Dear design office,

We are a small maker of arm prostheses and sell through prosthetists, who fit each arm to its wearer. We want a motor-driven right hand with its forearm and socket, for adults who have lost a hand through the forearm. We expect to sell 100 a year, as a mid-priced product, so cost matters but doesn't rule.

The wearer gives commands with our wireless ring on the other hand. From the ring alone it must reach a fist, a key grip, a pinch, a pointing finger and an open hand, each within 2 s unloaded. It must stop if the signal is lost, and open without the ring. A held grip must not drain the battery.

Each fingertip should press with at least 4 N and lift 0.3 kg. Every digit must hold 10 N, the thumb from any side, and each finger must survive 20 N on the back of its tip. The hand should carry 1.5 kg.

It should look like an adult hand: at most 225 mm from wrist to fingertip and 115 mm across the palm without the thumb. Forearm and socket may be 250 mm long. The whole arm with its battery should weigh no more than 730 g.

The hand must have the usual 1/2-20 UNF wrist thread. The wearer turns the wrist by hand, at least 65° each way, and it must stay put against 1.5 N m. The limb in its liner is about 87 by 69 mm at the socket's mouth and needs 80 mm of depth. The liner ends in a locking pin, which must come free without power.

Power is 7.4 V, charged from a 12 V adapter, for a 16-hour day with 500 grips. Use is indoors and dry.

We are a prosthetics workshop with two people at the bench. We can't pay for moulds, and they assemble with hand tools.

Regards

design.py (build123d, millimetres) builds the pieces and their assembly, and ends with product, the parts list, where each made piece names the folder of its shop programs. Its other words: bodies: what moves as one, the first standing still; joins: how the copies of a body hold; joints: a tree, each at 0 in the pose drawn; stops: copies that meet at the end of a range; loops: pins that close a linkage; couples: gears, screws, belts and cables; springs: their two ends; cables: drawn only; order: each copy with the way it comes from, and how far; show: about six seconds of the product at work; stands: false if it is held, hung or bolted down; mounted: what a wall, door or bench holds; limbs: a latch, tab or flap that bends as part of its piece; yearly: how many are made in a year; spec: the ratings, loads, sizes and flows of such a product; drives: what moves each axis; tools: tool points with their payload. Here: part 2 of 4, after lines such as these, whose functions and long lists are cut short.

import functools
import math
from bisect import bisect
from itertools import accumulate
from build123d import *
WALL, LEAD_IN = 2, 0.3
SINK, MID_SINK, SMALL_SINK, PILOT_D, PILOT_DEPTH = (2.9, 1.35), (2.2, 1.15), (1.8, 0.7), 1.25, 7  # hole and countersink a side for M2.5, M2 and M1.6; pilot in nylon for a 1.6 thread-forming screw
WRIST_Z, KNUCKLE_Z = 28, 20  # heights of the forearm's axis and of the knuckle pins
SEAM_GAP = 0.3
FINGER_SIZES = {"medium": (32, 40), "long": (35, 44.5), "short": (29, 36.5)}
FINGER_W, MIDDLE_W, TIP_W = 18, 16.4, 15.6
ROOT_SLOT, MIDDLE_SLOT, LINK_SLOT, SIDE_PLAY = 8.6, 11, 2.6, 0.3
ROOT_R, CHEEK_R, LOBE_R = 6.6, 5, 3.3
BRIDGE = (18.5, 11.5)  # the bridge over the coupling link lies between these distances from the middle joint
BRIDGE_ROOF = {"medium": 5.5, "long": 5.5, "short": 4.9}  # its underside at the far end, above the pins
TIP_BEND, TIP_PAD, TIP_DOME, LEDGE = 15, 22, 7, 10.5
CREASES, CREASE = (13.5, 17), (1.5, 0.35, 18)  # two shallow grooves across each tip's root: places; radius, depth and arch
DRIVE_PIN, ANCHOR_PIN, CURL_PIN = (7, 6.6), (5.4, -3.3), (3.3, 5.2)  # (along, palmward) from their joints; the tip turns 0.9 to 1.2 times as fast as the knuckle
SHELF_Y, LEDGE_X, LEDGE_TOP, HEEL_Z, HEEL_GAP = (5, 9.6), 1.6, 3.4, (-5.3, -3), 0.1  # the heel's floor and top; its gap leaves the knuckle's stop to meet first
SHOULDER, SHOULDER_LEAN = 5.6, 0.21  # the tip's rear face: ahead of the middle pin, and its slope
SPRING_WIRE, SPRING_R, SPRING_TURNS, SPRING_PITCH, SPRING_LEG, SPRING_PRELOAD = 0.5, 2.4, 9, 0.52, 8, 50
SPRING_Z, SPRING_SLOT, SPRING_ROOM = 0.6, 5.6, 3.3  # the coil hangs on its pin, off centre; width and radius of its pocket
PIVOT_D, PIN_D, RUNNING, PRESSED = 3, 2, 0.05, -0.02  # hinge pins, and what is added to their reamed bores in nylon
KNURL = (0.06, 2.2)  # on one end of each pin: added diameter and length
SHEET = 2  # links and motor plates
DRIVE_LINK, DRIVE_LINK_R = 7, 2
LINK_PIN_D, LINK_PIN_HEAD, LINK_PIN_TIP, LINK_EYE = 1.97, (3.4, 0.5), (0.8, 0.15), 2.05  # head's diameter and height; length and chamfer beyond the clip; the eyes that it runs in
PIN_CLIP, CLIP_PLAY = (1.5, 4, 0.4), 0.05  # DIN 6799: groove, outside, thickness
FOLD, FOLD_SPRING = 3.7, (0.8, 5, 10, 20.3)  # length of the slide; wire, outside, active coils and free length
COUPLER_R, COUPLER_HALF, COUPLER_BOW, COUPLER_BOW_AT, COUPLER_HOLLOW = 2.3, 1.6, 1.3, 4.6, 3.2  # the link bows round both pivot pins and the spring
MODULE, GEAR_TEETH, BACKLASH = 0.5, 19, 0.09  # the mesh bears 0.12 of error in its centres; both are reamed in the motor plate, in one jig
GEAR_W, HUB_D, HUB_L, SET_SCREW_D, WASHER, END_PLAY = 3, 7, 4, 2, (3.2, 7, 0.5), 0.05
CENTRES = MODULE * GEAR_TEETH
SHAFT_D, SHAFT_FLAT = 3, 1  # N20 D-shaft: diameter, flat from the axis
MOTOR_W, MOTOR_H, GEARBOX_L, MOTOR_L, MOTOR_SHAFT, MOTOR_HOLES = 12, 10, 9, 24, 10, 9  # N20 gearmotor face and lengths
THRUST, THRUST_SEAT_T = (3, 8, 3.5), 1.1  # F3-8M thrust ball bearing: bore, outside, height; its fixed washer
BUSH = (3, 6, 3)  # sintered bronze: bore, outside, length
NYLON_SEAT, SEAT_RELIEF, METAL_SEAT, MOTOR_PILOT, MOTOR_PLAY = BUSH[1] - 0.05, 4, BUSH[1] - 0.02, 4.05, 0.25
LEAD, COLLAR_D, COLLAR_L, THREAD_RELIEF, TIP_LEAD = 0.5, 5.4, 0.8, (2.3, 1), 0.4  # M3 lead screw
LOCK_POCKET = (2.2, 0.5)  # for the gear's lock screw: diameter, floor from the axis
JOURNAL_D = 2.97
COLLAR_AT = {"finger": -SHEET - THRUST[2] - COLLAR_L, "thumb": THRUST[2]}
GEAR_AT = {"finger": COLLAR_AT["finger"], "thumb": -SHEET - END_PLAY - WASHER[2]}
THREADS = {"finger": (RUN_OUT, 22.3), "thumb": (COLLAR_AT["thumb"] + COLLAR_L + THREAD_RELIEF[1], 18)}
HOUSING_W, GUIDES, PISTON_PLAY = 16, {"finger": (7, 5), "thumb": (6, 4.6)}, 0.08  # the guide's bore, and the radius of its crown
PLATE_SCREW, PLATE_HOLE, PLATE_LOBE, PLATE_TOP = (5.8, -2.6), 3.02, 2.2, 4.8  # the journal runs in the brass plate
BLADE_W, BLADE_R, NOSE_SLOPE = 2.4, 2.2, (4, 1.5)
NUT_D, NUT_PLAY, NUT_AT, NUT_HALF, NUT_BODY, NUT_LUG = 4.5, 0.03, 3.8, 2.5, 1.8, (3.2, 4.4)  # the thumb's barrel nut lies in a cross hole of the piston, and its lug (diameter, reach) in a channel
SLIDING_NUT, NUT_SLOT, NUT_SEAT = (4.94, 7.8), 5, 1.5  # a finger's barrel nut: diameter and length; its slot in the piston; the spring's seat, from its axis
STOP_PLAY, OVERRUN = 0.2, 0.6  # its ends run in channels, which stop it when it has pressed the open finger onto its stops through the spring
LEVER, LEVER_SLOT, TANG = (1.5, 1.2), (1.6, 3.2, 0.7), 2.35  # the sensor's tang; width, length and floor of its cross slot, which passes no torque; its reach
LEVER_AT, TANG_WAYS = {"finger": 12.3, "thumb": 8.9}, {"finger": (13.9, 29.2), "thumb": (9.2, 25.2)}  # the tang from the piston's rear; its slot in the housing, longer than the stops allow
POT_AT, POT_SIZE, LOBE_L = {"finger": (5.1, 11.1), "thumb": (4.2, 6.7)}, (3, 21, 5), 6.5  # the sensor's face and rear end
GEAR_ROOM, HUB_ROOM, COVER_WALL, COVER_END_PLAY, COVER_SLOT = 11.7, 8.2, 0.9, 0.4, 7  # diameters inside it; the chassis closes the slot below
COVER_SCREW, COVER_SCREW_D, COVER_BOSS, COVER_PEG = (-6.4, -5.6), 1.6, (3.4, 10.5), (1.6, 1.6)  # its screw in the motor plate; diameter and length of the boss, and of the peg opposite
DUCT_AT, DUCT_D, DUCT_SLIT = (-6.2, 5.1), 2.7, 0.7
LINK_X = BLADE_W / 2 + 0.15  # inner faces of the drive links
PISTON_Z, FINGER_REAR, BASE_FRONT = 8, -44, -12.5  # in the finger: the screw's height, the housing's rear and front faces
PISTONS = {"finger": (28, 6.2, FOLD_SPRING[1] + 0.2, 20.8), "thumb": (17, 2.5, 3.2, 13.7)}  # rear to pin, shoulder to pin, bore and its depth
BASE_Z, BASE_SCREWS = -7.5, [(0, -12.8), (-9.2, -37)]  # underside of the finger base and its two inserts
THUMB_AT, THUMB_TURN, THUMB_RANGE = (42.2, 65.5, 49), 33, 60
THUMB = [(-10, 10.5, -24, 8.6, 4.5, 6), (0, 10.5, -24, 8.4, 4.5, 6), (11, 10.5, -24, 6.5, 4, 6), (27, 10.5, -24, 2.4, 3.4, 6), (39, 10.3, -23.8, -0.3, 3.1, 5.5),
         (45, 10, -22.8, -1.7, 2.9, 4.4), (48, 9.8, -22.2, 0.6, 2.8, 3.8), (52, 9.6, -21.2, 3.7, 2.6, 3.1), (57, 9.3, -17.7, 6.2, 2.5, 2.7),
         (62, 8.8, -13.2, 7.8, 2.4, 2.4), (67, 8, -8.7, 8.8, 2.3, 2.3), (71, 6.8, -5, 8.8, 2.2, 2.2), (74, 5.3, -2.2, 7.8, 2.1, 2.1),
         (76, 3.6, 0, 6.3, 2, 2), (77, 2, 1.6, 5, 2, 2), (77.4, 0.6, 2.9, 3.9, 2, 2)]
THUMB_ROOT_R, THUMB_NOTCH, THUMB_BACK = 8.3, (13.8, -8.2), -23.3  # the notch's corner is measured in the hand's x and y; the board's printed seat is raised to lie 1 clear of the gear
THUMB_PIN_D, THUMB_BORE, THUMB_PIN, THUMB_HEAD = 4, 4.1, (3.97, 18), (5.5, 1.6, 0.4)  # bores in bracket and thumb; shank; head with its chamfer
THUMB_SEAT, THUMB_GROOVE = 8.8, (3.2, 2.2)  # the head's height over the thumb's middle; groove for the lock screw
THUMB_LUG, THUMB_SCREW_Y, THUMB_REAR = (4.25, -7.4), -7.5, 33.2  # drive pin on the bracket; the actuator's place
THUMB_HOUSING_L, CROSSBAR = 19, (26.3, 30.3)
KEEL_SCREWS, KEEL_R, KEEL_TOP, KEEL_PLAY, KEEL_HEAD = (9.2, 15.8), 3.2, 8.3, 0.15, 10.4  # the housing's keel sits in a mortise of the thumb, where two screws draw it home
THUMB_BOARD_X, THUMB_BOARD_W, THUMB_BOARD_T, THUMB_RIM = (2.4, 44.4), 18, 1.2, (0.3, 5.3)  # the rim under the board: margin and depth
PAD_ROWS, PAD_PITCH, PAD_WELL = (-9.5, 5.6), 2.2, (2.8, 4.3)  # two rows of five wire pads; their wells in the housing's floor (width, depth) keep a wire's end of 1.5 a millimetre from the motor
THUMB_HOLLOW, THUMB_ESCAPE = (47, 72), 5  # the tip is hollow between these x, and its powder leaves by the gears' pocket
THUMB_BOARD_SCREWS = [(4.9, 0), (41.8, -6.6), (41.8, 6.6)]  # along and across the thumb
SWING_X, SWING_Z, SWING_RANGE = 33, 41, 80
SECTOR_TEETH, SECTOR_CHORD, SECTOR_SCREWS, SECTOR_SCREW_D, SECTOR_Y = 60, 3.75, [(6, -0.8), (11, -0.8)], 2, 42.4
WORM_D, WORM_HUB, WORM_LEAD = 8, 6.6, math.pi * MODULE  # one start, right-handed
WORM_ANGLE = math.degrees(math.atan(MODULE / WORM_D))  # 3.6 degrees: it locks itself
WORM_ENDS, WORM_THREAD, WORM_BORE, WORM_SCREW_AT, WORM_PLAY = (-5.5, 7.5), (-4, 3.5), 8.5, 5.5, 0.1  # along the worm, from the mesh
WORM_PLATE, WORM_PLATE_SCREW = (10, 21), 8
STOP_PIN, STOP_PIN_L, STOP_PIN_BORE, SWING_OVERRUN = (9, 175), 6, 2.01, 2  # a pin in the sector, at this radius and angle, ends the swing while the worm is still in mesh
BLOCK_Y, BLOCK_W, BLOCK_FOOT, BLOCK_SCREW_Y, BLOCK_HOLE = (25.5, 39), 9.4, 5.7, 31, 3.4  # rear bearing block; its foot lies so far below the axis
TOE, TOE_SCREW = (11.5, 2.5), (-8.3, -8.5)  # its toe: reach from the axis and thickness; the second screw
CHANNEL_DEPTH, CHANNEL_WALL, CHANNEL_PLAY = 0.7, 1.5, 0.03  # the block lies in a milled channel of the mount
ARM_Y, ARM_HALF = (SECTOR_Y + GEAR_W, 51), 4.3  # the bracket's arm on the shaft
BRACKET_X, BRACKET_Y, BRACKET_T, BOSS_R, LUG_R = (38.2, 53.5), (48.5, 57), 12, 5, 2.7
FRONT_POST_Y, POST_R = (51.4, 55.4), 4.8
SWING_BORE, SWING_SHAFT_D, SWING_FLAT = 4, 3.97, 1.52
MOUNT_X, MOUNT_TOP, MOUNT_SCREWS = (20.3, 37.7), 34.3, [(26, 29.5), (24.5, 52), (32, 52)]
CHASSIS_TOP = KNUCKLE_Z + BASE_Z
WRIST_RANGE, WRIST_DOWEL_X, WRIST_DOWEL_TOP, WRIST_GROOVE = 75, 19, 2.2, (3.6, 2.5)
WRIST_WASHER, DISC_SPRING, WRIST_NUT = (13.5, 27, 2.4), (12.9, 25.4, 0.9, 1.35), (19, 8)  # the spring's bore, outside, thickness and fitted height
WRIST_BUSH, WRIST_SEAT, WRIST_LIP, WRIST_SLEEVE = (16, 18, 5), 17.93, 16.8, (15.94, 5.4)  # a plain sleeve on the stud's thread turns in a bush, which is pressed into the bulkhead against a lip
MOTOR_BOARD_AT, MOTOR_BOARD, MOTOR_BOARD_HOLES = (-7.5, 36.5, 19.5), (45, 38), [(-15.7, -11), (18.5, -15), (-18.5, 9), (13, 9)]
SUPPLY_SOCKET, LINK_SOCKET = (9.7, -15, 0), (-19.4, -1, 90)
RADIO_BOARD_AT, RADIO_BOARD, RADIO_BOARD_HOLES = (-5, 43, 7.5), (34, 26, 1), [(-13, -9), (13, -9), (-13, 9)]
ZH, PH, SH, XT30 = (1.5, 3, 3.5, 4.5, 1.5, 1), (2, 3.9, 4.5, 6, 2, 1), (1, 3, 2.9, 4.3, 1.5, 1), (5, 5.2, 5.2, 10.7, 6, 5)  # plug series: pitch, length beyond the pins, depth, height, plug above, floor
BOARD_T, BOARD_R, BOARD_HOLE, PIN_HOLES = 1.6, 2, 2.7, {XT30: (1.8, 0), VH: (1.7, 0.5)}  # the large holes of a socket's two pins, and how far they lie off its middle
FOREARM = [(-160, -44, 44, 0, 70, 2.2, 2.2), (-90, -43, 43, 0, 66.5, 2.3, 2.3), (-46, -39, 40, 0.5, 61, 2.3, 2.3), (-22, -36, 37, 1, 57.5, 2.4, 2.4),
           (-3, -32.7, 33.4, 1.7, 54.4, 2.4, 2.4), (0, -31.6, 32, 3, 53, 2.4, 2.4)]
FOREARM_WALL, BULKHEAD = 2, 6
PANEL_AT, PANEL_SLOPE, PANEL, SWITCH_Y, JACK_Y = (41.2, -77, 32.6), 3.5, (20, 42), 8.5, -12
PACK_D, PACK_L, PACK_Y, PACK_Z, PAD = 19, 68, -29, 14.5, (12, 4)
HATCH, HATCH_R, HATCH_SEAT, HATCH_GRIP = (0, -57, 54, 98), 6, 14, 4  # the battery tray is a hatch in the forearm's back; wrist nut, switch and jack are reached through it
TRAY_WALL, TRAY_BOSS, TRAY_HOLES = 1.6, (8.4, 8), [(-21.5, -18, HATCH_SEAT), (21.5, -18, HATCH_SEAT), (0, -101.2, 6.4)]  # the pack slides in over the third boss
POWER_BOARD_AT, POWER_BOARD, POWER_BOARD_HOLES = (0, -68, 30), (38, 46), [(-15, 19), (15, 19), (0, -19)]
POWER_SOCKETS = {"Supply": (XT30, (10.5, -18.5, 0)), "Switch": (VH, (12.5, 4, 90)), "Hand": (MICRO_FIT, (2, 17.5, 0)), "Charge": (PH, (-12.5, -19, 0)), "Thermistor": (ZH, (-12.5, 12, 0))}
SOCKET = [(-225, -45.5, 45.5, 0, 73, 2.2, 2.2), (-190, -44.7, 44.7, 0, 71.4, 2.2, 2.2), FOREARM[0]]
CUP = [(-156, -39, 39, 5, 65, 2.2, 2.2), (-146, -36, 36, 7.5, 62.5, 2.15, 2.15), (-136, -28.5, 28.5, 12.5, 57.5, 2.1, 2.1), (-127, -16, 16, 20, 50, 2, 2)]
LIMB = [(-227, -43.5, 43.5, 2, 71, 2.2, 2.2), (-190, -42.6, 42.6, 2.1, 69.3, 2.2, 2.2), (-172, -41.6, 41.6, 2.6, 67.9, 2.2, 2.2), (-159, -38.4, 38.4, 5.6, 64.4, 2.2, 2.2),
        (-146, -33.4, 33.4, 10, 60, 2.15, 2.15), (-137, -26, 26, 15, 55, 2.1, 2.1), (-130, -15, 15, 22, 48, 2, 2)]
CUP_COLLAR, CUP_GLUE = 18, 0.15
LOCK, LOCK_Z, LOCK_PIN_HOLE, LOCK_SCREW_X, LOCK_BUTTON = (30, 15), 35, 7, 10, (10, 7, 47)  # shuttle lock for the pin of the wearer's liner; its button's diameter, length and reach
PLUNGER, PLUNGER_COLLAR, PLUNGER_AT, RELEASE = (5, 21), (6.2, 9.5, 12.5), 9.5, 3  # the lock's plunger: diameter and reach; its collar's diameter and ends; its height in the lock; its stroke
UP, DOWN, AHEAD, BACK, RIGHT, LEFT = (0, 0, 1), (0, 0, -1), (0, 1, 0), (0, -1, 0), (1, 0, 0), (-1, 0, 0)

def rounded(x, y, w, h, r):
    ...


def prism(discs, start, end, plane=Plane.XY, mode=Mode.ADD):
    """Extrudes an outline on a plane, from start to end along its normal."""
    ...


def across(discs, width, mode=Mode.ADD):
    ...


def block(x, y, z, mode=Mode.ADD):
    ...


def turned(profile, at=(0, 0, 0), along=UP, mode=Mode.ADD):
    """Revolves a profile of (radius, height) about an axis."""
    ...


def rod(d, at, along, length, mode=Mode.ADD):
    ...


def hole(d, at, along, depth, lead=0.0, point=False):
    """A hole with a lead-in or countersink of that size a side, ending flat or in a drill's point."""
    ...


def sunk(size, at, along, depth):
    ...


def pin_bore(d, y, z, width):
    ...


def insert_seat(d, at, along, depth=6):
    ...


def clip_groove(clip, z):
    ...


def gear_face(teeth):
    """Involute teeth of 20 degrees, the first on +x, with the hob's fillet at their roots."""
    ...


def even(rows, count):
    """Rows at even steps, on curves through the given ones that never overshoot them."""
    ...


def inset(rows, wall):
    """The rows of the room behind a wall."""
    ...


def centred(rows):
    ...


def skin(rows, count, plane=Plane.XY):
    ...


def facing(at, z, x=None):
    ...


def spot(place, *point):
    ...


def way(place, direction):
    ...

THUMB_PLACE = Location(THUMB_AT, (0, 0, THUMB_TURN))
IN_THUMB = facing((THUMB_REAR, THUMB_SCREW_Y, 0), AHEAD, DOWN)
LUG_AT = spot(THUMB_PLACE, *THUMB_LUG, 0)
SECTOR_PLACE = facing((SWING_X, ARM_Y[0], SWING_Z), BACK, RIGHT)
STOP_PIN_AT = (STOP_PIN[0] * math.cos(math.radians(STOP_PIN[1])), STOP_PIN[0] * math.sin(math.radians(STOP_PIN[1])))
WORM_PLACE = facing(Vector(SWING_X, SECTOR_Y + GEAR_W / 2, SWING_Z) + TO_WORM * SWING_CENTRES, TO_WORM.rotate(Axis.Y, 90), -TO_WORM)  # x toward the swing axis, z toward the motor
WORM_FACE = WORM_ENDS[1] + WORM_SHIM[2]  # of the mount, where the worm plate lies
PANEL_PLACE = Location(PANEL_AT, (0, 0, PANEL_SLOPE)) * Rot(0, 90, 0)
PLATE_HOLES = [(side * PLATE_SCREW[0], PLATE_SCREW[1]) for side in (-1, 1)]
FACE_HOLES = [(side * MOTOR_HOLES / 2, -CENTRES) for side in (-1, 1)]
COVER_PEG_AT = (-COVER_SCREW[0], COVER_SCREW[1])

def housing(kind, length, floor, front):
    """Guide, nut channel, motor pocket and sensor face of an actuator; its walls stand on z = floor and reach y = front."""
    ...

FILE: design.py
def make_thumb_housing():
    """Its floor lies between the motor's can and the board's tracks."""
    floor, (width, depth) = THUMB_BACK - THUMB_SCREW_Y, PAD_WELL
    wells = THUMB_REAR - THUMB_BOARD_MID - wire_pad(THUMB_LEAD_PADS, 4)[0] - width / 2
    with BuildPart() as part:
        add(housing("thumb", THUMB_HOUSING_L, floor, CROSSBAR[1]))
        across([(CROSSBAR[0] - 0.6, -4), (CROSSBAR[0] + 1, floor + 7), (CROSSBAR[1], floor + 5), (CROSSBAR[1] + 1, floor + 5), (CROSSBAR[1] + 1, -4)], HOUSING_W + 2, Mode.SUBTRACT)
        block((-MOTOR_W / 2 - MOTOR_PLAY, MOTOR_W / 2 + MOTOR_PLAY), (THUMB_HOUSING_L + 1, CROSSBAR[1]), (floor + 7, 0), Mode.SUBTRACT)
        for x in (-PAD_ROWS[1], PAD_ROWS[1]):
            block((x - width / 2, x + width / 2), (wells, CROSSBAR[0]), (floor, floor + depth), Mode.SUBTRACT)
        hole(PILOT_D, (0, THUMB_REAR - THUMB_BOARD_SCREWS[0][0], floor), UP, 8)
        for y in KEEL_SCREWS:
            insert_seat(2, (0, y, KEEL_TOP), DOWN, 4.4)
    return part.part


PLATE_EDGE = [(0, 0, PLATE_TOP), (-PLATE_SCREW[0], PLATE_SCREW[1], PLATE_LOBE), (1.5 - HOUSING_W / 2, -CENTRES - 3.5, 1.5), (HOUSING_W / 2 - 1.5, -CENTRES - 3.5, 1.5), (*PLATE_SCREW, PLATE_LOBE)]


def make_motor_plate():
    with BuildPart() as plate:
        prism(PLATE_EDGE, 0, SHEET)
        hole(PLATE_HOLE, (0, 0, 0), UP, SHEET)
        hole(MOTOR_PILOT, (0, -CENTRES, 0), UP, SHEET)  # pilot for the N20's boss
        for x, y in PLATE_HOLES + FACE_HOLES:
            sunk(SMALL_SINK, (x, y, SHEET), DOWN, SHEET)
        hole(COVER_SCREW_D, (*COVER_SCREW, 0), UP, SHEET)
        hole(SMALL_SINK[0], (*COVER_PEG_AT, 0), UP, SHEET)
    return plate.part


def make_gear_cover():
    """It stands on the motor plate's rear face, z = 0, and has the plate's x and y."""
    room, hub_room, (boss, boss_length), (peg, peg_length) = MOTOR_SHAFT - SHEET + COVER_END_PLAY / 2, -screw_rear("finger") - SHEET + COVER_END_PLAY, COVER_BOSS, COVER_PEG
    length, foot = room + COVER_WALL, BASE_Z - PISTON_Z + SIDE_PLAY
    with BuildPart() as cover:
        for y in (0, -CENTRES):
            rod(GEAR_ROOM + 2 * COVER_WALL, (0, y, 0), UP, length)
        rod(HUB_ROOM + 2 * COVER_WALL, (0, 0, 0), UP, hub_room + COVER_WALL)
        for (x, y), height in ((COVER_SCREW, boss_length), (COVER_PEG_AT, 2)):
            prism([(x, y, boss / 2), (x / 2, y, boss / 2)], 0, height)
        turned([(0, 0), (0, -peg_length), (peg / 2 - LEAD_IN, -peg_length), (peg / 2, LEAD_IN - peg_length), (peg / 2, 0)], (*COVER_PEG_AT, 0))
        rod(DUCT_D + 2 * COVER_WALL, (*DUCT_AT, 0), UP, length)
        for y in (0, -CENTRES):
            hole(GEAR_ROOM, (0, y, 0), UP, room)
        hole(HUB_ROOM, (0, 0, 0), UP, hub_room)
        hole(SMALL_SINK[0], (*COVER_SCREW, 0), UP, boss_length)
        hole(DUCT_D, (*DUCT_AT, 0), UP, length)
        block((DUCT_AT[0] - DUCT_D, DUCT_AT[0]), (DUCT_AT[1] - DUCT_SLIT / 2, DUCT_AT[1] + DUCT_SLIT / 2), (0, length), Mode.SUBTRACT)
        block((-COVER_SLOT / 2, COVER_SLOT / 2), (foot, -CENTRES), (0, room), Mode.SUBTRACT)
        block((-GEAR_ROOM, GEAR_ROOM), (foot - 2, foot), (0, length), Mode.SUBTRACT)
    return cover.part


def make_spur_gear():
    with BuildPart() as gear:
        extrude(gear_face(GEAR_TEETH), GEAR_W, dir=UP)
        rod(HUB_D, (0, 0, GEAR_W), UP, HUB_L)
        hole(SHAFT_D, (0, 0, 0), UP, GEAR_W + HUB_L, LEAD_IN)
        hole(SET_SCREW_D, (0, 0, GEAR_W + HUB_L / 2), RIGHT, HUB_D)
    return gear.part


def screw_rear(kind):
    return GEAR_AT[kind] - GEAR_W - HUB_L


def make_lead_screw(kind):
    """z = 0 is the motor plate's front face. The collar bears on the thrust bearing, and the gear's lock screw sits in a pocket."""
    j, r, neck = JOURNAL_D / 2, SHAFT_D / 2, THREAD_RELIEF[0] / 2
    rear, collar, (start, end) = screw_rear(kind), COLLAR_AT[kind], THREADS[kind]
    root = [(j, start)] if kind == "finger" else [(j, start - THREAD_RELIEF[1]), (neck, start - THREAD_RELIEF[1]), (neck, start)]
    with BuildPart() as screw:
        turned([(0, rear), (j - LEAD_IN, rear), (j, rear + LEAD_IN), *root, (r, start), (r, end - TIP_LEAD), (r - TIP_LEAD, end), (0, end)])
        rod(COLLAR_D, (0, 0, collar), UP, COLLAR_L)
        hole(LOCK_POCKET[0], (LOCK_POCKET[1], 0, rear + HUB_L / 2), RIGHT, SHAFT_D)
    return screw.part


FOLD_SLOT = [(0, NUT_AT + ahead, NUT_SLOT / 2) for ahead in (0, FOLD)]
FOLD_SEATS = (NUT_AT + NUT_SEAT, PISTONS["finger"][3])  # of the spring: on the nut, and on the bore's floor


def piston_d(kind):
    return GUIDES[kind][0] - PISTON_PLAY


def lever_slot(kind):
    return [(side * (LEVER_SLOT[1] - LEVER_SLOT[0]) / 2, LEVER_AT[kind], LEVER_SLOT[0] / 2) for side in (-1, 1)]


def make_piston(kind):
    """Along z from its rear face; the blade is thin in x."""
    (pin, shoulder, bore, depth), (wide, back), r = PISTONS[kind], NOSE_SLOPE, piston_d(kind) / 2
    with BuildPart() as piston:
        turned([(0, 0), (r - LEAD_IN, 0), (r, LEAD_IN), (r, pin + BLADE_R), (0, pin + BLADE_R)])
        for side in (-1, 1):
            block(sorted((side * BLADE_W / 2, side * 4)), (-4, 4), (pin - shoulder, pin + 4), Mode.SUBTRACT)
        across([(-wide, -1), (wide, -1), (wide, pin - back), (0, pin, BLADE_R), (-wide, pin - back)], 8, Mode.INTERSECT)
        hole(bore, (0, 0, 0), UP, depth, point=kind == "thumb")
        if kind == "finger":
            across(FOLD_SLOT, 8, Mode.SUBTRACT)
        else:
            hole(NUT_D, (r, 0, NUT_AT), LEFT, 2 * r)
        hole(LINK_EYE, (-BLADE_W / 2, 0, pin), RIGHT, BLADE_W)
        prism(lever_slot(kind), LEVER_SLOT[2], 2 * r, Plane.YZ, Mode.SUBTRACT)
    return piston.part


def make_sliding_nut():
    """Its thread runs along x, and the spring stands in the spot face on +x."""
    (d, length), edge = SLIDING_NUT, STOP_PLAY
    with BuildPart() as nut:
        turned([(0, -length / 2), (d / 2 - edge, -length / 2), (d / 2, edge - length / 2), (d / 2, length / 2 - edge), (d / 2 - edge, length / 2), (0, length / 2)])
        hole(PISTONS["finger"][2], (NUT_SEAT, 0, 0), RIGHT, d)
        hole(SHAFT_D, (NUT_SEAT, 0, 0), LEFT, d)
    return nut.part


def make_fold_spring():
    """As fitted."""
    wire, outside = FOLD_SPRING[:2]
    return make_ring(outside - 2 * wire, outside, FOLD_SEATS[1] - FOLD_SEATS[0])


def make_piston_nut():
    """Its lug is at the top, and its thread runs along x."""
    r, (lug, reach) = (NUT_D - NUT_PLAY) / 2, NUT_LUG
    with BuildPart() as nut:
        turned([(0, -NUT_HALF), (lug / 2 - 0.1, -NUT_HALF), (r, -NUT_BODY), (r, NUT_BODY), (lug / 2, NUT_HALF - 0.1), (lug / 2, reach), (0, reach)])
        hole(SHAFT_D, (r, 0, 0), LEFT, NUT_D)
    return nut.part


DRIVE_LINK_EDGE = [(0, 0, DRIVE_LINK_R), (DRIVE_LINK, 0, DRIVE_LINK_R)]


def make_drive_link():
    with BuildPart() as link:
        prism(DRIVE_LINK_EDGE, 0, SHEET)
        for x in (0, DRIVE_LINK):
            hole(LINK_EYE, (x, 0, 0), UP, SHEET)
    return link.part


LINK_PIN_GRIP = 2 * (LINK_X + SHEET) + END_PLAY
LINK_PIN_L = LINK_PIN_GRIP + PIN_CLIP[2] + CLIP_PLAY + LINK_PIN_TIP[0]


def make_link_pin():
    """z = 0 is the underside of its head, and its tip is at the top."""
    r, (head, height), lead = LINK_PIN_D / 2, LINK_PIN_HEAD, LINK_PIN_TIP[1]
    with BuildPart() as pin:
        turned([(0, -height), (head / 2, -height), (head / 2, 0), (r, 0), (r, LINK_PIN_L - lead), (r - lead, LINK_PIN_L), (0, LINK_PIN_L)])
        clip_groove(PIN_CLIP, LINK_PIN_GRIP)
    return pin.part


# ---------------------------------------------------------------- fingers: y along, z palmward, origin on the joint
def curl_pin(size):
    return FINGER_SIZES[size][0] + CURL_PIN[0], CURL_PIN[1]


def coupler_edge(size):
    length = math.dist(ANCHOR_PIN, curl_pin(size))
    half = [(0, 0, COUPLER_R), (COUPLER_BOW_AT, 2 - COUPLER_BOW - COUPLER_HALF, 2), (length - COUPLER_BOW_AT, COUPLER_BOW - COUPLER_HALF - COUPLER_HOLLOW, -COUPLER_HOLLOW)]
    return half + [(length - x, -y, radius) for x, y, radius in half]


def make_coupling_link(size):
    with BuildPart() as link:
        prism(coupler_edge(size), 0, SHEET)
        for x in (0, math.dist(ANCHOR_PIN, curl_pin(size))):
            hole(PIN_D + RUNNING, (x, 0, 0), UP, SHEET)
    return link.part


SPRING_HALF, SPRING_LEG_Z = SPRING_TURNS * SPRING_PITCH / 2, SPRING_Z - SPRING_R
SPRING_SEAT = SPRING_LEG_Z - SPRING_WIRE / 2


def make_return_spring():
    """As fitted, with its legs in line."""
    r, half = SPRING_WIRE / 2, SPRING_HALF + SPRING_WIRE / 2
    with BuildPart() as spring:
        turned([(SPRING_R - r, -half), (SPRING_R + r, -half), (SPRING_R + r, half), (SPRING_R - r, half)], (0, 0, SPRING_Z), RIGHT)
        for side in (-1, 1):
            rod(SPRING_WIRE - 0.02, (side * SPRING_HALF, 0, SPRING_LEG_Z), (0, side, 0), SPRING_LEG)
    return spring.part


def shoulder(z, gap=0.0):
    """A point on the tip's rear face, from the middle pin."""
    return SHOULDER + SHOULDER_LEAN * z - gap, z


def make_first_segment(size):
    length, roof = FINGER_SIZES[size][0], BRIDGE_ROOF[size]
    near, far = (length - d for d in BRIDGE)
    rows = [(y, -w / 2, w / 2, z0, z1, 4, 3, -1) for y, w, z0, z1 in
            ((-8, FINGER_W, -7.8, 11), (7, FINGER_W, -7.8, 11), (far - 2, FINGER_W - 0.6, -7.8, 7.8), (far + 4, FINGER_W - 1.1, -7.4, 7.4), (length + 6, MIDDLE_W - 0.2, -7.2, 7))]
    heel = [(length + y, z) for y, z in (shoulder(z, HEEL_GAP) for z in (-8.4, HEEL_Z[1]))]
    side = [(0, 0, ROOT_R), (12, -2.4, 6), *heel, (length, 0, CHEEK_R), (far + 1.6, 5.1, 2), (14, 9, -4), (*DRIVE_PIN, LOBE_R), (0.3, 9.8, -3)]
    tunnel = [(-9, -10), (10, -10), (10, -6.2), (length, -4.3), (length, roof), (far, roof), (near, roof - 0.36 * (far - near)), (near, 13), (-9, 13)]
    fork = [(length - 5.6, HEEL_Z[0]), (length + 7, HEEL_Z[0]), (length + 7, 10), (far, 10), (far, 4), (length - 5.6, -1)]
    with BuildPart() as segment:
        add(skin(rows, 12))
        across(side, FINGER_W + 2, Mode.INTERSECT)
        across(tunnel, ROOT_SLOT, Mode.SUBTRACT)
        across(fork, MIDDLE_SLOT, Mode.SUBTRACT)
        for side in (-1, 1):
            block(sorted((side * LEDGE_X, side * (ROOT_SLOT / 2 + 0.5))), SHELF_Y, (0, LEDGE_TOP))
        block((-ROOT_SLOT / 2 - 0.5, -LINK_SLOT / 2), (length - SPRING_LEG - 1.5, length - 6), (-5.8, SPRING_SEAT))  # seat of the spring's rear leg
        pin_bore(PIVOT_D + PRESSED, 0, 0, FINGER_W + 0.2)
        pin_bore(PIVOT_D + PRESSED, length, 0, MIDDLE_W + 0.4)
        pin_bore(PIN_D + PRESSED, *DRIVE_PIN, FINGER_W + 2)
    return segment.part


def make_tip(size):
    length, rise = FINGER_SIZES[size][1], math.tan(math.radians(TIP_BEND))
    bend, tongue = length - TIP_PAD, MIDDLE_SLOT - 2 * SIDE_PLAY
    rows = [(2, -TIP_W / 2, TIP_W / 2, -7, 7, 3.2, 2.7, 0), (LEDGE, -TIP_W / 2, TIP_W / 2, -7, 7, 3.2, 2.6, 0), (bend, -7.6, 7.6, -7.4, 5.8, 2.9, 2.5, -0.8)]
    for f in (0, 0.35, 0.6, 0.78, 0.9, 0.965, 0.995):  # the pad ends in a full dome
        y, k = length - TIP_DOME * (1 - f), (1 - f**2.3) ** (1 / 2.3)
        mid = rise * (y - bend) - 1.2
        rows.append((y, -7.1 * k, 7.1 * k, mid - 5.6 * k, mid + 5.8 * k, 2 + 0.5 * k, 2 + 0.3 * k, mid))
    with BuildPart() as tip:
        add(skin(rows, 22))
        across([(-2, -10), shoulder(-10), shoulder(10), (-2, 10)], FINGER_W, Mode.SUBTRACT)
        across([(0, 10), (0, 4.6), (LEDGE, 4.6), (LEDGE, 10)], MIDDLE_SLOT, Mode.SUBTRACT)
        across([(0, 0, CHEEK_R - 0.2), (7.5, -3.2, 2), (LEDGE - 0.3, 4.4), (*CURL_PIN, 2.7)], tongue)
        across([(-6, -0.8), (6, -0.8), (LEDGE - 1.2, 3), (LEDGE - 1.2, 10), (-6, 10)], LINK_SLOT, Mode.SUBTRACT)
        # pocket for the spring's coil, the swing of its rear leg, and the seat of its front leg
        across([(0, SPRING_Z / 2, SPRING_ROOM), (-0.8, 10), (-7, 10), (-7, SPRING_Z / 2 - SPRING_ROOM)], SPRING_SLOT, Mode.SUBTRACT)
        across([(0, SPRING_SEAT), (SPRING_LEG + 0.6, SPRING_SEAT), (SPRING_LEG + 0.6, SPRING_SEAT + 1.6), (0, SPRING_SEAT + 1.6)], SPRING_SLOT, Mode.SUBTRACT)
        for y in CREASES:
            crown, (r, depth, arch) = min(even(rows, 200), key=lambda row: abs(row[0] - y))[4], CREASE
            with Locations(Plane((0, y, crown + r - depth - arch), x_dir=DOWN, z_dir=AHEAD)):
                Torus(arch, r, mode=Mode.SUBTRACT)
        pin_bore(PIVOT_D + RUNNING, 0, 0, tongue)
        hole(PIN_D + PRESSED, (tongue / 2, *CURL_PIN), LEFT, tongue, LEAD_IN)
        for side in (-1, 1):  # the curl pin is pressed in past the shoulders
            hole(PIN_D + 0.6, (side * tongue / 2, *CURL_PIN), (side, 0, 0), 4)
    return tip.part


# ---------------------------------------------------------------- thumb
def make_thumb():
    rows = [(x, -t, t, back, front, a, b, (back + front) / 2) for x, t, back, front, a, b in THUMB]
    upright = Plane(Rot(0, 0, -THUMB_TURN))
    half, top = HOUSING_W / 2 + SIDE_PLAY, THUMB_SCREW_Y
    actuator, along, (margin, depth) = Plane(IN_THUMB * Plane.XZ.location), Plane((0, 0, 0), x_dir=UP, z_dir=AHEAD), THUMB_RIM
    hollow = [row for row in inset(rows, WALL) if THUMB_HOLLOW[0] <= row[0] <= THUMB_HOLLOW[1]]
    with BuildPart() as thumb:
        add(skin(rows, 44, along))
        prism(rounded(THUMB_BOARD_MID, 0, THUMB_BOARD_L + 2 * margin, THUMB_BOARD_W + 2 * margin, BOARD_R + margin), -THUMB_BACK - depth, -THUMB_BACK, Plane.XZ)
        add(skin(hollow, 10, along), mode=Mode.SUBTRACT)
        hole(THUMB_ESCAPE, (THUMB_REAR + MOTOR_SHAFT, top - CENTRES / 2, 0), RIGHT, 8)
        prism([(0, 0, THUMB_ROOT_R), THUMB_NOTCH, (THUMB_NOTCH[0], -40), (100, -40), (100, 80), (10, 80), (10, 20)], -12, 12, upright, Mode.INTERSECT)
        block((-5, THUMB_BOARD_X[1] + margin), (-30, THUMB_BACK), (-12, 12), Mode.SUBTRACT)
        # fork for the bracket, and the pocket for the actuator, its gears and their hubs
        prism([(0, 0, BOSS_R + 0.5), (-11, 5.5), (-11, -30), (8, -30), (8, -4)], -BRACKET_T / 2 - SIDE_PLAY, BRACKET_T / 2 + SIDE_PLAY, mode=Mode.SUBTRACT)
        prism([(0, 0, PLATE_TOP + 0.6), (2.2 - half, 1.1, 2.2), (-half, -20), (half, -20), (half - 2.2, 1.1, 2.2)], -POT_AT["thumb"][1] - POT_SIZE[1] - 0.4, SHEET, actuator, Mode.SUBTRACT)
        block((-2, 6), (-30, top - CENTRES + 0.5), (-half, half), Mode.SUBTRACT)
        prism([(0, z, CENTRES / 2 + 0.9) for z in (0, -20)], 0, GEAR_W + 0.5 - GEAR_AT["thumb"], actuator, Mode.SUBTRACT)
        prism([(0, 0, 4.5), (0, -20, 4.5)], 0, MOTOR_SHAFT + 0.5, actuator, Mode.SUBTRACT)
        hole(THUMB_BORE, (0, 0, 11), DOWN, 22)
        hole(THUMB_HEAD[0] + 0.7, (0, 0, THUMB_SEAT - SIDE_PLAY), UP, 4)
        prism([(0, y, KEEL_R + KEEL_PLAY) for y in KEEL_SCREWS], 0, KEEL_TOP, Plane(IN_THUMB), Mode.SUBTRACT)
        for y in KEEL_SCREWS:
            head = spot(IN_THUMB, 0, y, KEEL_HEAD)
            sunk(MID_SINK, head, BACK, KEEL_HEAD - KEEL_TOP)
            hole(MID_SINK[0] + 2 * MID_SINK[1], head, AHEAD, 5)
        for x, z in THUMB_BOARD_SCREWS[1:]:
            hole(PILOT_D, (x, THUMB_BACK, z), AHEAD, 6)
    return thumb.part


def make_thumb_pin():
    (d, h, edge), r, length = THUMB_HEAD, THUMB_PIN[0] / 2, THUMB_PIN[1]
    with BuildPart() as pin:
        turned([(0, h), (d / 2 - edge, h), (d / 2, h - edge), (d / 2, 0), (r, 0), (r, 2 * LEAD_IN - length), (r - LEAD_IN, -length), (0, -length)])
        neck, half = THUMB_GROOVE[0] / 2, THUMB_GROOVE[1] / 2
        turned([(neck, -half), (d, -half), (d, half), (neck, half)], (0, 0, -THUMB_SEAT), mode=Mode.SUBTRACT)
    return pin.part


NECK_X = (BRACKET_X[0], THUMB_AT[0] + BOSS_R)
BRACKET_BODY = [(BRACKET_X[0], BRACKET_Y[0], 0), (BRACKET_X[1], BRACKET_Y[0], 0), (BRACKET_X[1] - 0.5, BRACKET_Y[1] - 0.5, 0.5), (NECK_X[1] + 1.2, BRACKET_Y[1] + 2.1, -2.1),
                (*THUMB_AT[:2], BOSS_R), (BRACKET_X[0] - 3, BRACKET_Y[1] + 2, -3)]
LUG_HOLLOW = (LUG_AT[0] + 0.4, LUG_AT[1] + 5.4)  # takes the piston's blade when the thumb is closed
BRACKET_LUG = [(BRACKET_X[0], BRACKET_Y[0], 0), (BRACKET_X[1], BRACKET_Y[0], 0), (BRACKET_X[1], BRACKET_Y[1] - 0.5, 0), (*LUG_AT[:2], LUG_R), (*LUG_HOLLOW, -2.6), (*THUMB_AT[:2], BOSS_R), (BRACKET_X[0] - 3, BRACKET_Y[1] + 2, -3)]
BRACKET_ARM = [(SWING_X - ARM_HALF, ARM_Y[0], 0), (BRACKET_X[1], ARM_Y[0], 0), (BRACKET_X[1], ARM_Y[1], 0), (SWING_X - ARM_HALF, ARM_Y[1], 0)]
BRACKET_WAIST = [*BRACKET_ARM[:2], *BRACKET_BODY[2:], (BRACKET_X[0] - 1.6, ARM_Y[1] + 1.6, -1.6), BRACKET_ARM[-1]]  # where body and arm overlap


def make_thumb_bracket():
    z = THUMB_AT[2]
    with BuildPart() as bracket:
        prism(BRACKET_BODY, z - BRACKET_T / 2, z + BRACKET_T / 2)
        prism(BRACKET_LUG, z - BLADE_W / 2, z + BLADE_W / 2)
        prism(BRACKET_ARM, SWING_Z - ARM_HALF, SWING_Z + ARM_HALF)
        prism(BRACKET_WAIST, z - BRACKET_T / 2, SWING_Z + ARM_HALF)
        hole(THUMB_PIN_D, (*THUMB_AT[:2], z + BRACKET_T / 2), DOWN, BRACKET_T, LEAD_IN)
        hole(SET_SCREW_D, THUMB_AT, LEFT, BOSS_R + 1)
        hole(LINK_EYE, (*LUG_AT[:2], z + BLADE_W / 2), DOWN, BLADE_W)
        hole(SWING_BORE, (SWING_X, ARM_Y[0], SWING_Z), AHEAD, ARM_Y[1] - ARM_Y[0], LEAD_IN)
        hole(SET_SCREW_D, (SWING_X, sum(ARM_Y) / 2, SWING_Z), UP, ARM_HALF)
        for x, up in SECTOR_SCREWS:
            hole(SECTOR_SCREW_D, (SWING_X + x, ARM_Y[0], SWING_Z + up), AHEAD, ARM_Y[1] - ARM_Y[0])
    return bracket.part


def make_swing_sector():
    """Its teeth slant at the worm's lead angle."""
    twist = math.degrees(GEAR_W * math.tan(math.radians(WORM_ANGLE)) / (MODULE * SECTOR_TEETH / 2))
    with BuildPart() as sector:
        add(Solid.extrude_linear_with_rotation(gear_face(SECTOR_TEETH).rotate(Axis.Z, -twist / 2), (0, 0, 0), (0, 0, GEAR_W), twist))
        block((-20, 20), (SECTOR_CHORD, 20), (0, GEAR_W), Mode.SUBTRACT)
        hole(SWING_BORE, (0, 0, 0), UP, GEAR_W)
        hole(STOP_PIN_BORE, (*STOP_PIN_AT, 0), UP, GEAR_W)
        for x, y in SECTOR_SCREWS:
            sunk(MID_SINK, (x, y, GEAR_W), DOWN, GEAR_W)
    return sector.part


WORM_TIP, WORM_ROOT = WORM_D / 2 + MODULE, WORM_D / 2 - 1.25 * MODULE

def worm_gap(r):
    """The width between two flanks at that radius."""
    return WORM_LEAD / 2 + 2 * (r - WORM_D / 2) * math.tan(math.radians(20))


def make_worm():
    """z = 0 is the mesh, where a crest lies on +x. Its shoulder and its hub bear the thrust, which so spares the gearhead."""
    j, hub, (shoulder, face), (start, end), over = JOURNAL_D / 2, WORM_HUB / 2, WORM_ENDS, WORM_THREAD, WORM_TIP + 0.1
    tip = shoulder - BUSH[2]
    gap = Face(Wire.make_polygon([(r, 0, WORM_LEAD / 2 + side * worm_gap(r) / 2) for r, side in ((WORM_ROOT, -1), (over, -1), (over, 1), (WORM_ROOT, 1))]))
    turn = Solid.sweep(gap, Wire([Edge.make_helix(WORM_LEAD, WORM_LEAD, WORM_D / 2, center=(0, 0, WORM_LEAD / 2))]), is_frenet=True)
    with BuildPart() as worm:
        turned([(0, tip), (j - LEAD_IN, tip), (j, tip + LEAD_IN), (j, shoulder), (hub, shoulder), (hub, start), (WORM_TIP, start), (WORM_TIP, end), (hub, end), (hub, face), (0, face)])
        for k in range(math.floor(start / WORM_LEAD) - 1, math.ceil(end / WORM_LEAD)):
            add(Pos(0, 0, k * WORM_LEAD) * turn, mode=Mode.SUBTRACT)
        hole(SHAFT_D, (0, 0, face), DOWN, WORM_BORE, LEAD_IN, point=True)
        hole(SET_SCREW_D, (0, 0, WORM_SCREW_AT), RIGHT, WORM_HUB)
    return worm.part


WORM_PLATE_EDGE = rounded(0, 0, *WORM_PLATE, 2)


def make_worm_plate():
    """The motor stands on its top."""
    with BuildPart() as plate:
        prism(WORM_PLATE_EDGE, 0, SHEET)
        hole(MOTOR_PILOT, (0, 0, 0), UP, SHEET)
        for side in (-1, 1):
            sunk(SMALL_SINK, (0, side * MOTOR_HOLES / 2, 0), UP, SHEET)
            sunk(SMALL_SINK, (0, side * WORM_PLATE_SCREW, SHEET), DOWN, SHEET)
    return plate.part


SWING_SHAFT_L = FRONT_POST_Y[0] - BLOCK_Y[1]


def make_swing_shaft():
    j, r, end = JOURNAL_D / 2, SWING_SHAFT_D / 2, SWING_SHAFT_L + BUSH[2]
    with BuildPart() as shaft:
        turned([(0, -BUSH[2]), (j - LEAD_IN, -BUSH[2]), (j, LEAD_IN - BUSH[2]), (j, 0), (r, 0), (r, SWING_SHAFT_L), (j, SWING_SHAFT_L), (j, end - LEAD_IN), (j - LEAD_IN, end), (0, end)])
        block((SWING_FLAT, 3), (-3, 3), (-1, end), Mode.SUBTRACT)
    return shaft.part


BLOCK_L = BLOCK_Y[1] - BLOCK_Y[0]
BLOCK_EDGE = rounded((BLOCK_W / 2 - TOE[0]) / 2, -BLOCK_L / 2, BLOCK_W / 2 + TOE[0], BLOCK_L, 0.8)
BLOCK_SEAT = SWING_Z - BLOCK_FOOT
CHANNEL_X = (SWING_X - TOE[0] - CHANNEL_PLAY, SWING_X + BLOCK_W / 2 + CHANNEL_PLAY)
TOE_SCREW_AT = (SWING_X + TOE_SCREW[0], BLOCK_Y[1] + TOE_SCREW[1])


def make_bearing_block():
    """The swing axis is its y axis, and its front face y = 0."""
    half, toe = BLOCK_W / 2, TOE[1] - BLOCK_FOOT
    with BuildPart() as part:
        prism(BLOCK_EDGE, -BLOCK_FOOT, half)
        block((-TOE[0], -half), (-BLOCK_L, 0), (toe, half), Mode.SUBTRACT)
        hole(METAL_SEAT, (0, 0, 0), BACK, BUSH[2], LEAD_IN)
        hole(SEAT_RELIEF, (0, 0, 0), BACK, BUSH[2] + 1)
        hole(BLOCK_HOLE, (0, BLOCK_SCREW_Y - BLOCK_Y[1], half), DOWN, half + BLOCK_FOOT)
        hole(SINK[0], (*TOE_SCREW, toe), DOWN, TOE[1])
    return part.part


def make_thumb_mount():
    (x0, x1), foot, top = MOUNT_X, CHASSIS_TOP, MOUNT_TOP
    on_face = lambda up: spot(WORM_PLACE, up, 0, WORM_FACE)[::2]
    worm_end, along = spot(WORM_PLACE, 0, 0, WORM_ENDS[0] - WORM_PLAY), way(WORM_PLACE, DOWN)
    with BuildPart() as mount:
        prism([(x0, foot), (x1 - 2.5, foot), (x1, foot + 2.5), (x1, top), (x0 + 1, top), on_face(WORM_PLATE[0] / 2 + 0.5), on_face(-WORM_PLATE[0] / 2 - 1), (x0, foot + 6.4)], -FRONT_POST_Y[1], -BLOCK_Y[0], Plane.XZ)
        prism([(x1, top), (SWING_X - 0.1, SWING_Z, POST_R), (x0 + 6, top)], -FRONT_POST_Y[1], -FRONT_POST_Y[0], Plane.XZ)
        left, right, rim = CHANNEL_X[0] - CHANNEL_WALL, CHANNEL_X[1] + CHANNEL_WALL, BLOCK_SEAT + CHANNEL_DEPTH
        prism([(left + 2, top - 2), (right - 2, top - 2), (right, top), (right, rim), (left, rim), (left, top)], -BLOCK_Y[1], -BLOCK_Y[0], Plane.XZ)
        block(CHANNEL_X, BLOCK_Y, (BLOCK_SEAT, rim), Mode.SUBTRACT)
        hole(MODULE * (SECTOR_TEETH + 4), (SWING_X, SECTOR_Y - 0.5, SWING_Z), AHEAD, GEAR_W + 1)  # slot for the sector
        block((x0 - 2, x0 + 3), (SECTOR_Y - 0.5, ARM_Y[0] + 0.5), (top - 5, top), Mode.SUBTRACT)
        with BuildSketch(Plane(SECTOR_PLACE)):  # way of the stop pin
            r, start = STOP_PIN
            SlotArc(Edge.make_circle(r, start_angle=start, end_angle=start + SWING_RANGE + SWING_OVERRUN - math.degrees(SIDE_PLAY / r)), PIN_D + 2 * SIDE_PLAY)
        extrude(amount=GEAR_W - STOP_PIN_L - 0.5, mode=Mode.SUBTRACT)
        hole(2 * WORM_TIP + 1, worm_end, way(WORM_PLACE, UP), WORM_FACE - WORM_ENDS[0] + 1)
        hole(NYLON_SEAT, worm_end, along, BUSH[2], LEAD_IN)
        hole(SEAT_RELIEF, worm_end, along, BUSH[2] + 0.6)
        for side in (-1, 1):
            hole(PILOT_D, spot(WORM_PLACE, 0, side * WORM_PLATE_SCREW, WORM_FACE), along, PILOT_DEPTH)
        hole(NYLON_SEAT, (SWING_X, FRONT_POST_Y[0], SWING_Z), AHEAD, BUSH[2], LEAD_IN)
        hole(SEAT_RELIEF, (SWING_X, FRONT_POST_Y[0], SWING_Z), AHEAD, FRONT_POST_Y[1] - FRONT_POST_Y[0])
        insert_seat(3, (SWING_X, BLOCK_SCREW_Y, BLOCK_SEAT), DOWN, 5.5)
        insert_seat(2.5, (*TOE_SCREW_AT, BLOCK_SEAT), DOWN, 5.5)
        for x, y in MOUNT_SCREWS:
            insert_seat(2.5, (x, y, foot), UP, 5.5)
    return mount.part


# ---------------------------------------------------------------- boards, bare
def board(width, length, thickness, holes, d, sockets=()):
    with BuildPart() as bare:
        prism(rounded(0, 0, width, length, BOARD_R), 0, thickness)
        for x, y in holes:
            hole(d, (x, y, 0), UP, thickness)
        for series, (x, y, turn) in sockets:
            pin, off = PIN_HOLES[series]
            for side in (-1, 1):
                hole(pin, spot(Location((x, y, 0), (0, 0, turn)), side * series[0] / 2, off, 0), UP, thickness)
    return bare.part


THUMB_BOARD_L, THUMB_BOARD_MID = THUMB_BOARD_X[1] - THUMB_BOARD_X[0], sum(THUMB_BOARD_X) / 2
THUMB_BOARD_HOLES = [(x - THUMB_BOARD_MID, z) for x, z in THUMB_BOARD_SCREWS]
THUMB_BOARD_PLACE = THUMB_PLACE * facing((THUMB_BOARD_MID, THUMB_BACK, 0), BACK, RIGHT)
THUMB_LEAD_PADS, THUMB_DRIVE_PADS = ((PAD_ROWS[0], side * PAD_ROWS[1]) for side in (1, -1))


def wire_pad(row, k):
    return row[0] + PAD_PITCH * (k - 2), row[1]


def make_thumb_board():
    return board(THUMB_BOARD_L, THUMB_BOARD_W, THUMB_BOARD_T, THUMB_BOARD_HOLES, SMALL_SINK[0])


def make_motor_board():
    return board(*MOTOR_BOARD, BOARD_T, MOTOR_BOARD_HOLES, BOARD_HOLE, [(XT30, SUPPLY_SOCKET)])


def make_radio_board():
    return board(*RADIO_BOARD, RADIO_BOARD_HOLES, BOARD_HOLE)


def make_power_board():
    return board(*POWER_BOARD, BOARD_T, POWER_BOARD_HOLES, BOARD_HOLE, [POWER_SOCKETS[use] for use in ("Supply", "Switch")])


# ---------------------------------------------------------------- forearm
PACK_END, LOCK_Y = PACK_Y - PACK_L, CUP[-1][0]
BUTTON_Y = LOCK_Y + PLUNGER_AT


def forearm_room(wall):
    rows = inset(centred(FOREARM[:-1]), wall)
    return [(rows[0][0] - 3, *rows[0][1:]), *rows[1:-1], (-BULKHEAD, *rows[-1][1:])]


@functools.cache
def forearm_wall():
    """Shell and hatch in one."""
    with BuildPart() as room:
        add(skin(forearm_room(FOREARM_WALL), 14))
        prism(rounded(0, 0, PANEL[0] + 4, PANEL[1] + 4, 6), -3.2, 6, Plane(PANEL_PLACE), Mode.SUBTRACT)
    with BuildPart() as wall:
        add(skin(centred(FOREARM), 50))
        add(room.part, mode=Mode.SUBTRACT)
    return wall.part


def make_forearm_shell():
    panel, (boss, height) = Plane(PANEL_PLACE), TRAY_BOSS
    with BuildPart() as ribs:  # they carry the hatch's screws; the rear one keeps the pack in its tray
        for x, y, _ in TRAY_HOLES[:2]:
            prism([(x, y, boss / 2), (2 * x, y, boss / 2)], HATCH_SEAT, HATCH_SEAT + height)
        rod(boss - 1.2, TRAY_HOLES[2], UP, height + 3)
        across([(PACK_END - boss, HATCH_SEAT), (PACK_END - 1.5, HATCH_SEAT), (PACK_END, HATCH_SEAT + 2.5), (PACK_END, HATCH_SEAT + height), (PACK_END - boss, HATCH_SEAT + height)], 100)
        add(skin(forearm_room(FOREARM_WALL / 2), 14), mode=Mode.INTERSECT)
    with BuildPart() as shell:
        add(forearm_wall())
        prism(rounded(*HATCH, HATCH_R), -1, WRIST_Z, mode=Mode.SUBTRACT)
        add(ribs.part)
        prism(rounded(0, 0, *PANEL, 4), -1.2, 6, panel, Mode.SUBTRACT)
        prism(rounded(0, SWITCH_Y, 13, 19.3, 0), -6, 0, panel, Mode.SUBTRACT)  # cut-out of a 19 x 13 rocker switch
        hole(8.3, spot(PANEL_PLACE, 0, JACK_Y, 0), way(PANEL_PLACE, DOWN), 6)
        hole(WRIST_SEAT, (0, 0, WRIST_Z), BACK, WRIST_BUSH[2], 0.5)
        hole(WRIST_LIP, (0, 0, WRIST_Z), BACK, BULKHEAD + 1)
        hole(LOCK_BUTTON[0] + 0.8, (-LOCK_BUTTON[2], BUTTON_Y, LOCK_Z), RIGHT, 10)
        for side in (-1, 1):
            hole(PIVOT_D + PRESSED, (side * WRIST_DOWEL_X, 0, WRIST_Z), BACK, BULKHEAD, LEAD_IN)
        for at in TRAY_HOLES:
            insert_seat(3, at, UP, 7)
    return shell.part


def make_battery_tray():
    (x, y, width, length), r = HATCH, PACK_D / 2 + 0.3
    front, end = PACK_Y + PAD[1], PACK_END + 4
    with BuildPart() as posts:
        for at in TRAY_HOLES:
            rod(TRAY_BOSS[0], at, DOWN, at[2])
        block((1.5 - PACK_D, PACK_D - 1.5), (end, front + TRAY_WALL), (0, PACK_Z))  # the sleeve's bed
        add(skin(forearm_room(FOREARM_WALL / 2), 14), mode=Mode.INTERSECT)
    with BuildPart() as tray:
        add(forearm_wall())
        prism(rounded(x, y, width - 2 * SEAM_GAP, length - 2 * SEAM_GAP, HATCH_R - SEAM_GAP), -1, WRIST_Z, mode=Mode.INTERSECT)
        add(posts.part)
        prism([(side * PACK_D / 2, PACK_Z, r + TRAY_WALL) for side in (-1, 1)], -front - TRAY_WALL, -end, Plane.XZ)
        for at in (spot(Pos(POWER_BOARD_AT), *hole_at, 0) for hole_at in POWER_BOARD_HOLES):
            rod(6.4, at, DOWN, at[2] - PACK_Z - 6)
            insert_seat(2.5, at, DOWN, 4.6)
        prism([(side * PACK_D / 2, PACK_Z, r) for side in (-1, 1)], -front, 1 - end, Plane.XZ, Mode.SUBTRACT)
        prism(rounded(0, PACK_Y - 27, 22, 46, 4), PACK_Z, 60, mode=Mode.SUBTRACT)
        for at in TRAY_HOLES:
            hole(3.4, at, DOWN, HATCH_GRIP)
            hole(6.2, Vector(at) - (0, 0, HATCH_GRIP), DOWN, HATCH_SEAT)
    return tray.part


def make_socket_cup():  # takes the residual limb
    mouth, end = FOREARM[0][0], FOREARM[0][0] + CUP_COLLAR
    shell = even(forearm_room(FOREARM_WALL + CUP_GLUE), 200)
    collar = [(y, *min(shell, key=lambda row: abs(row[0] - y))[1:]) for y in (mouth - 0.5, mouth + CUP_COLLAR / 2, end)]
    with BuildPart() as cup:
        add(skin(centred(SOCKET), 6))
        add(skin(collar, 3))
        add(skin([(y, *row[1:]) for y, row in zip((mouth + 7, end - 4, end + 1), inset(collar, WALL - 0.4))], 3), mode=Mode.SUBTRACT)
        add(skin(centred(CUP), 10))
        add(skin(centred(LIMB), 24), mode=Mode.SUBTRACT)
        hole(LOCK_PIN_HOLE, (0, LIMB[-1][0], LOCK_Z), AHEAD, 4, 1)
        for side in (-1, 1):
            sunk(SINK, (side * LOCK_SCREW_X, LIMB[-1][0], LOCK_Z), AHEAD, 4)
    return cup.part


# ---------------------------------------------------------------- bought parts
def make_gearmotor():
    """N20 case: its face is z = 0 and its shaft points up."""
    with BuildPart() as case:
        rod(MOTOR_W, (0, 0, -GEARBOX_L), DOWN, MOTOR_L - GEARBOX_L)
        block((-7, 7), (-MOTOR_H / 2, MOTOR_H / 2), (-MOTOR_L, 0), Mode.INTERSECT)
        prism(rounded(0, 0, MOTOR_W - 0.6, MOTOR_H - 1.6, 1.5), -GEARBOX_L, 0)
        for z in (-GEARBOX_L, -4.8, -0.9):
            prism(rounded(0, 0, MOTOR_W, MOTOR_H, 0.5), z, z + 0.9)
        rod(4, (0, 0, 0), UP, 0.7)
        rod(4.6, (0, 0, -MOTOR_L), DOWN, 1)
        hole(SHAFT_D + 0.04, (0, 0, 0.7), DOWN, 5.7)
        for side in (-1, 1):
            block((side * 4 - 0.2, side * 4 + 0.2), (-0.7, 0.7), (-MOTOR_L - 1.5, -MOTOR_L))
            hole(1.6, (side * MOTOR_HOLES / 2, 0, 0), DOWN, 3)
    return case.part


def make_motor_shaft():
    with BuildPart() as shaft:
        rod(SHAFT_D - 0.01, (0, 0, -4.95), UP, MOTOR_SHAFT + 4.95)
        block((SHAFT_FLAT, 2), (-2, 2), (2, MOTOR_SHAFT), Mode.SUBTRACT)
    return shaft.part


def make_ring(inner, outer, height):
    """Bushes, washers, standoffs and, with a negative height, inserts."""
    with BuildPart() as ring:
        turned([(inner / 2, 0), (outer / 2, 0), (outer / 2, height), (inner / 2, height)])
    return ring.part


def make_thrust_race():
    """The turning washer with the balls and their cage, above the fixed washer."""
    (bore, outside, height), t = THRUST, THRUST_SEAT_T
    r, w = bore / 2, outside / 2 - 0.1
    with BuildPart() as race:
        turned([(r + 0.4, t), (w - 0.4, t), (w - 0.4, height - t), (w, height - t), (w, height), (r, height), (r, height - t), (r + 0.4, height - t)])
    return race.part


def make_clip(groove, outside, thickness):
    """An E-clip, open toward +x."""
    with BuildPart() as clip:
        rod(outside, (0, 0, 0), UP, thickness)
        hole(groove, (0, 0, 0), UP, thickness)
        block((0, outside), (-0.42 * groove, 0.42 * groove), (0, thickness), Mode.SUBTRACT)
    return clip.part


def make_disc_spring():
    bore, outside, t, height = DISC_SPRING
    with BuildPart() as spring:
        turned([(outside / 2, 0), (outside / 2, t), (bore / 2, height), (bore / 2, height - t)])
    return spring.part


def make_limb_lock():
    """The case stands on the socket's end, z = 0; the liner's pin enters along z, and the plunger leaves toward -x."""
    (d, height), (collar, inner, outer) = LOCK, PLUNGER_COLLAR
    with BuildPart() as lock:
        rod(d, (0, 0, 0), UP, height)
        hole(LOCK_PIN_HOLE, (0, 0, 0), UP, height)
        hole(PLUNGER[0] + 0.1, (-d / 2, 0, PLUNGER_AT), RIGHT, d / 2 - inner)
        hole(collar + 0.1, (-outer, 0, PLUNGER_AT), RIGHT, outer - inner + RELEASE)
        for side in (-1, 1):
            hole(2.5, (side * LOCK_SCREW_X, 0, 0), UP, 5.6)
    return lock.part


def make_lock_plunger():
    """Along z from the lock's axis. Its collar ends the stroke both ways."""
    (d, reach), (collar, inner, outer) = PLUNGER, PLUNGER_COLLAR
    with BuildPart() as plunger:
        turned([(0, inner), (collar / 2, inner), (collar / 2, outer), (d / 2, outer), (d / 2, reach), (0, reach)])
        hole(3, (0, 0, reach), DOWN, 8)
    return plunger.part


def make_lock_button():
    """Along z from the lock's axis; its stem is screwed home in the plunger."""
    (d, length, reach), (shank, seat) = LOCK_BUTTON, PLUNGER
    with BuildPart() as button:
        turned([(0, seat - 6), (1.5, seat - 6), (1.5, seat), (shank / 2, seat), (shank / 2, reach - length), (d / 2, reach - length), (d / 2, reach - 0.8), (d / 2 - 0.8, reach), (0, reach)])
    return button.part


def make_slide_sensor():
    """Its face with the slot is x = 0, and it runs along y."""
    t, length, h = POT_SIZE
    with BuildPart() as body:
        block((0, t), (0, length), (-h / 2, h / 2))
        block((0.5, 2.2), (0.8, length - 0.8), (-1.6, 1.6), Mode.SUBTRACT)
        block((0, 0.5), (2, length - 2), (-0.8, 0.8), Mode.SUBTRACT)
    return body.part


def make_sensor_slider():
    with BuildPart() as slider:
        block((0.55, 2.15), (-1.5, 1.5), (-1.55, 1.55))
        block((-TANG, 0.55), *((-size / 2, size / 2) for size in LEVER))
    return slider.part


def make_swing_sensor():
    with BuildPart() as body:
        prism(rounded(0, 0, 11, 11, 2.5), 0, 2.1)
        hole(6, (0, 0, 0), UP, 2.1)
        hole(7, (0, 0, 0.7), UP, 0.8)
    return body.part


def make_sensor_rotor():
    with BuildPart() as rotor:
        turned([(0, 0.1), (2.97, 0.1), (2.97, 0.75), (3.45, 0.75), (3.45, 1.45), (2.97, 1.45), (2.97, 2.1), (0, 2.1)])
        hole(SWING_BORE, (0, 0, 0), UP, 2.1)
        block((SWING_FLAT + 0.02, 2.1), (-1.5, 1.5), (0.1, 2.1))
    return rotor.part


def make_hinge_pin(d, length):
    r, c, crest, start = d / 2, d / 10, (d + KNURL[0]) / 2, length - KNURL[1]
    with BuildPart() as pin:
        turned([(0, 0), (r - c, 0), (r, c), (r, start), (crest, start + c), (crest, length - c), (r - c, length), (0, length)])
    return pin.part


def make_screw(head, d, length, width, height=0.0):
    """A "flat", "pan", "cap" or "set" screw; z = 0 is the face that bears, or the top of a flat or set screw."""
    r, w, tip = d / 2, width / 2, [(d / 2, 0.12 * d - length), (0.38 * d, -length), (0, -length)]
    top = {"flat": [(0, 0), (w, 0), (r, r - w)], "set": [(0, 0), (r, 0)], "cap": [(0, height), (w - 0.2, height), (w, height - 0.2), (w, 0), (r, 0)],
           "pan": [(0, height), (0.58 * w, height), (w, 0.45 * height), (w, 0), (r, 0)]}[head]
    with BuildPart() as screw:
        turned(top + tip)
        with BuildSketch(Plane.XY.offset(height)):
            if head == "pan":
                Rectangle(d, 0.2 * d)
                Rectangle(0.2 * d, d)
            else:
                RegularPolygon((0.26 if head == "set" else 0.38) * d, 6)
        extrude(amount=-0.5 * d, mode=Mode.SUBTRACT)
    return screw.part


def make_nut(d, flats, height):
    with BuildPart() as nut:
        with BuildSketch():
            RegularPolygon(flats / 2, 6, major_radius=False)
            Circle(d / 2, mode=Mode.SUBTRACT)
        extrude(amount=height)
    return nut.part


def connector_length(series, ways):
    return series[0] * (ways - 1) + series[1]
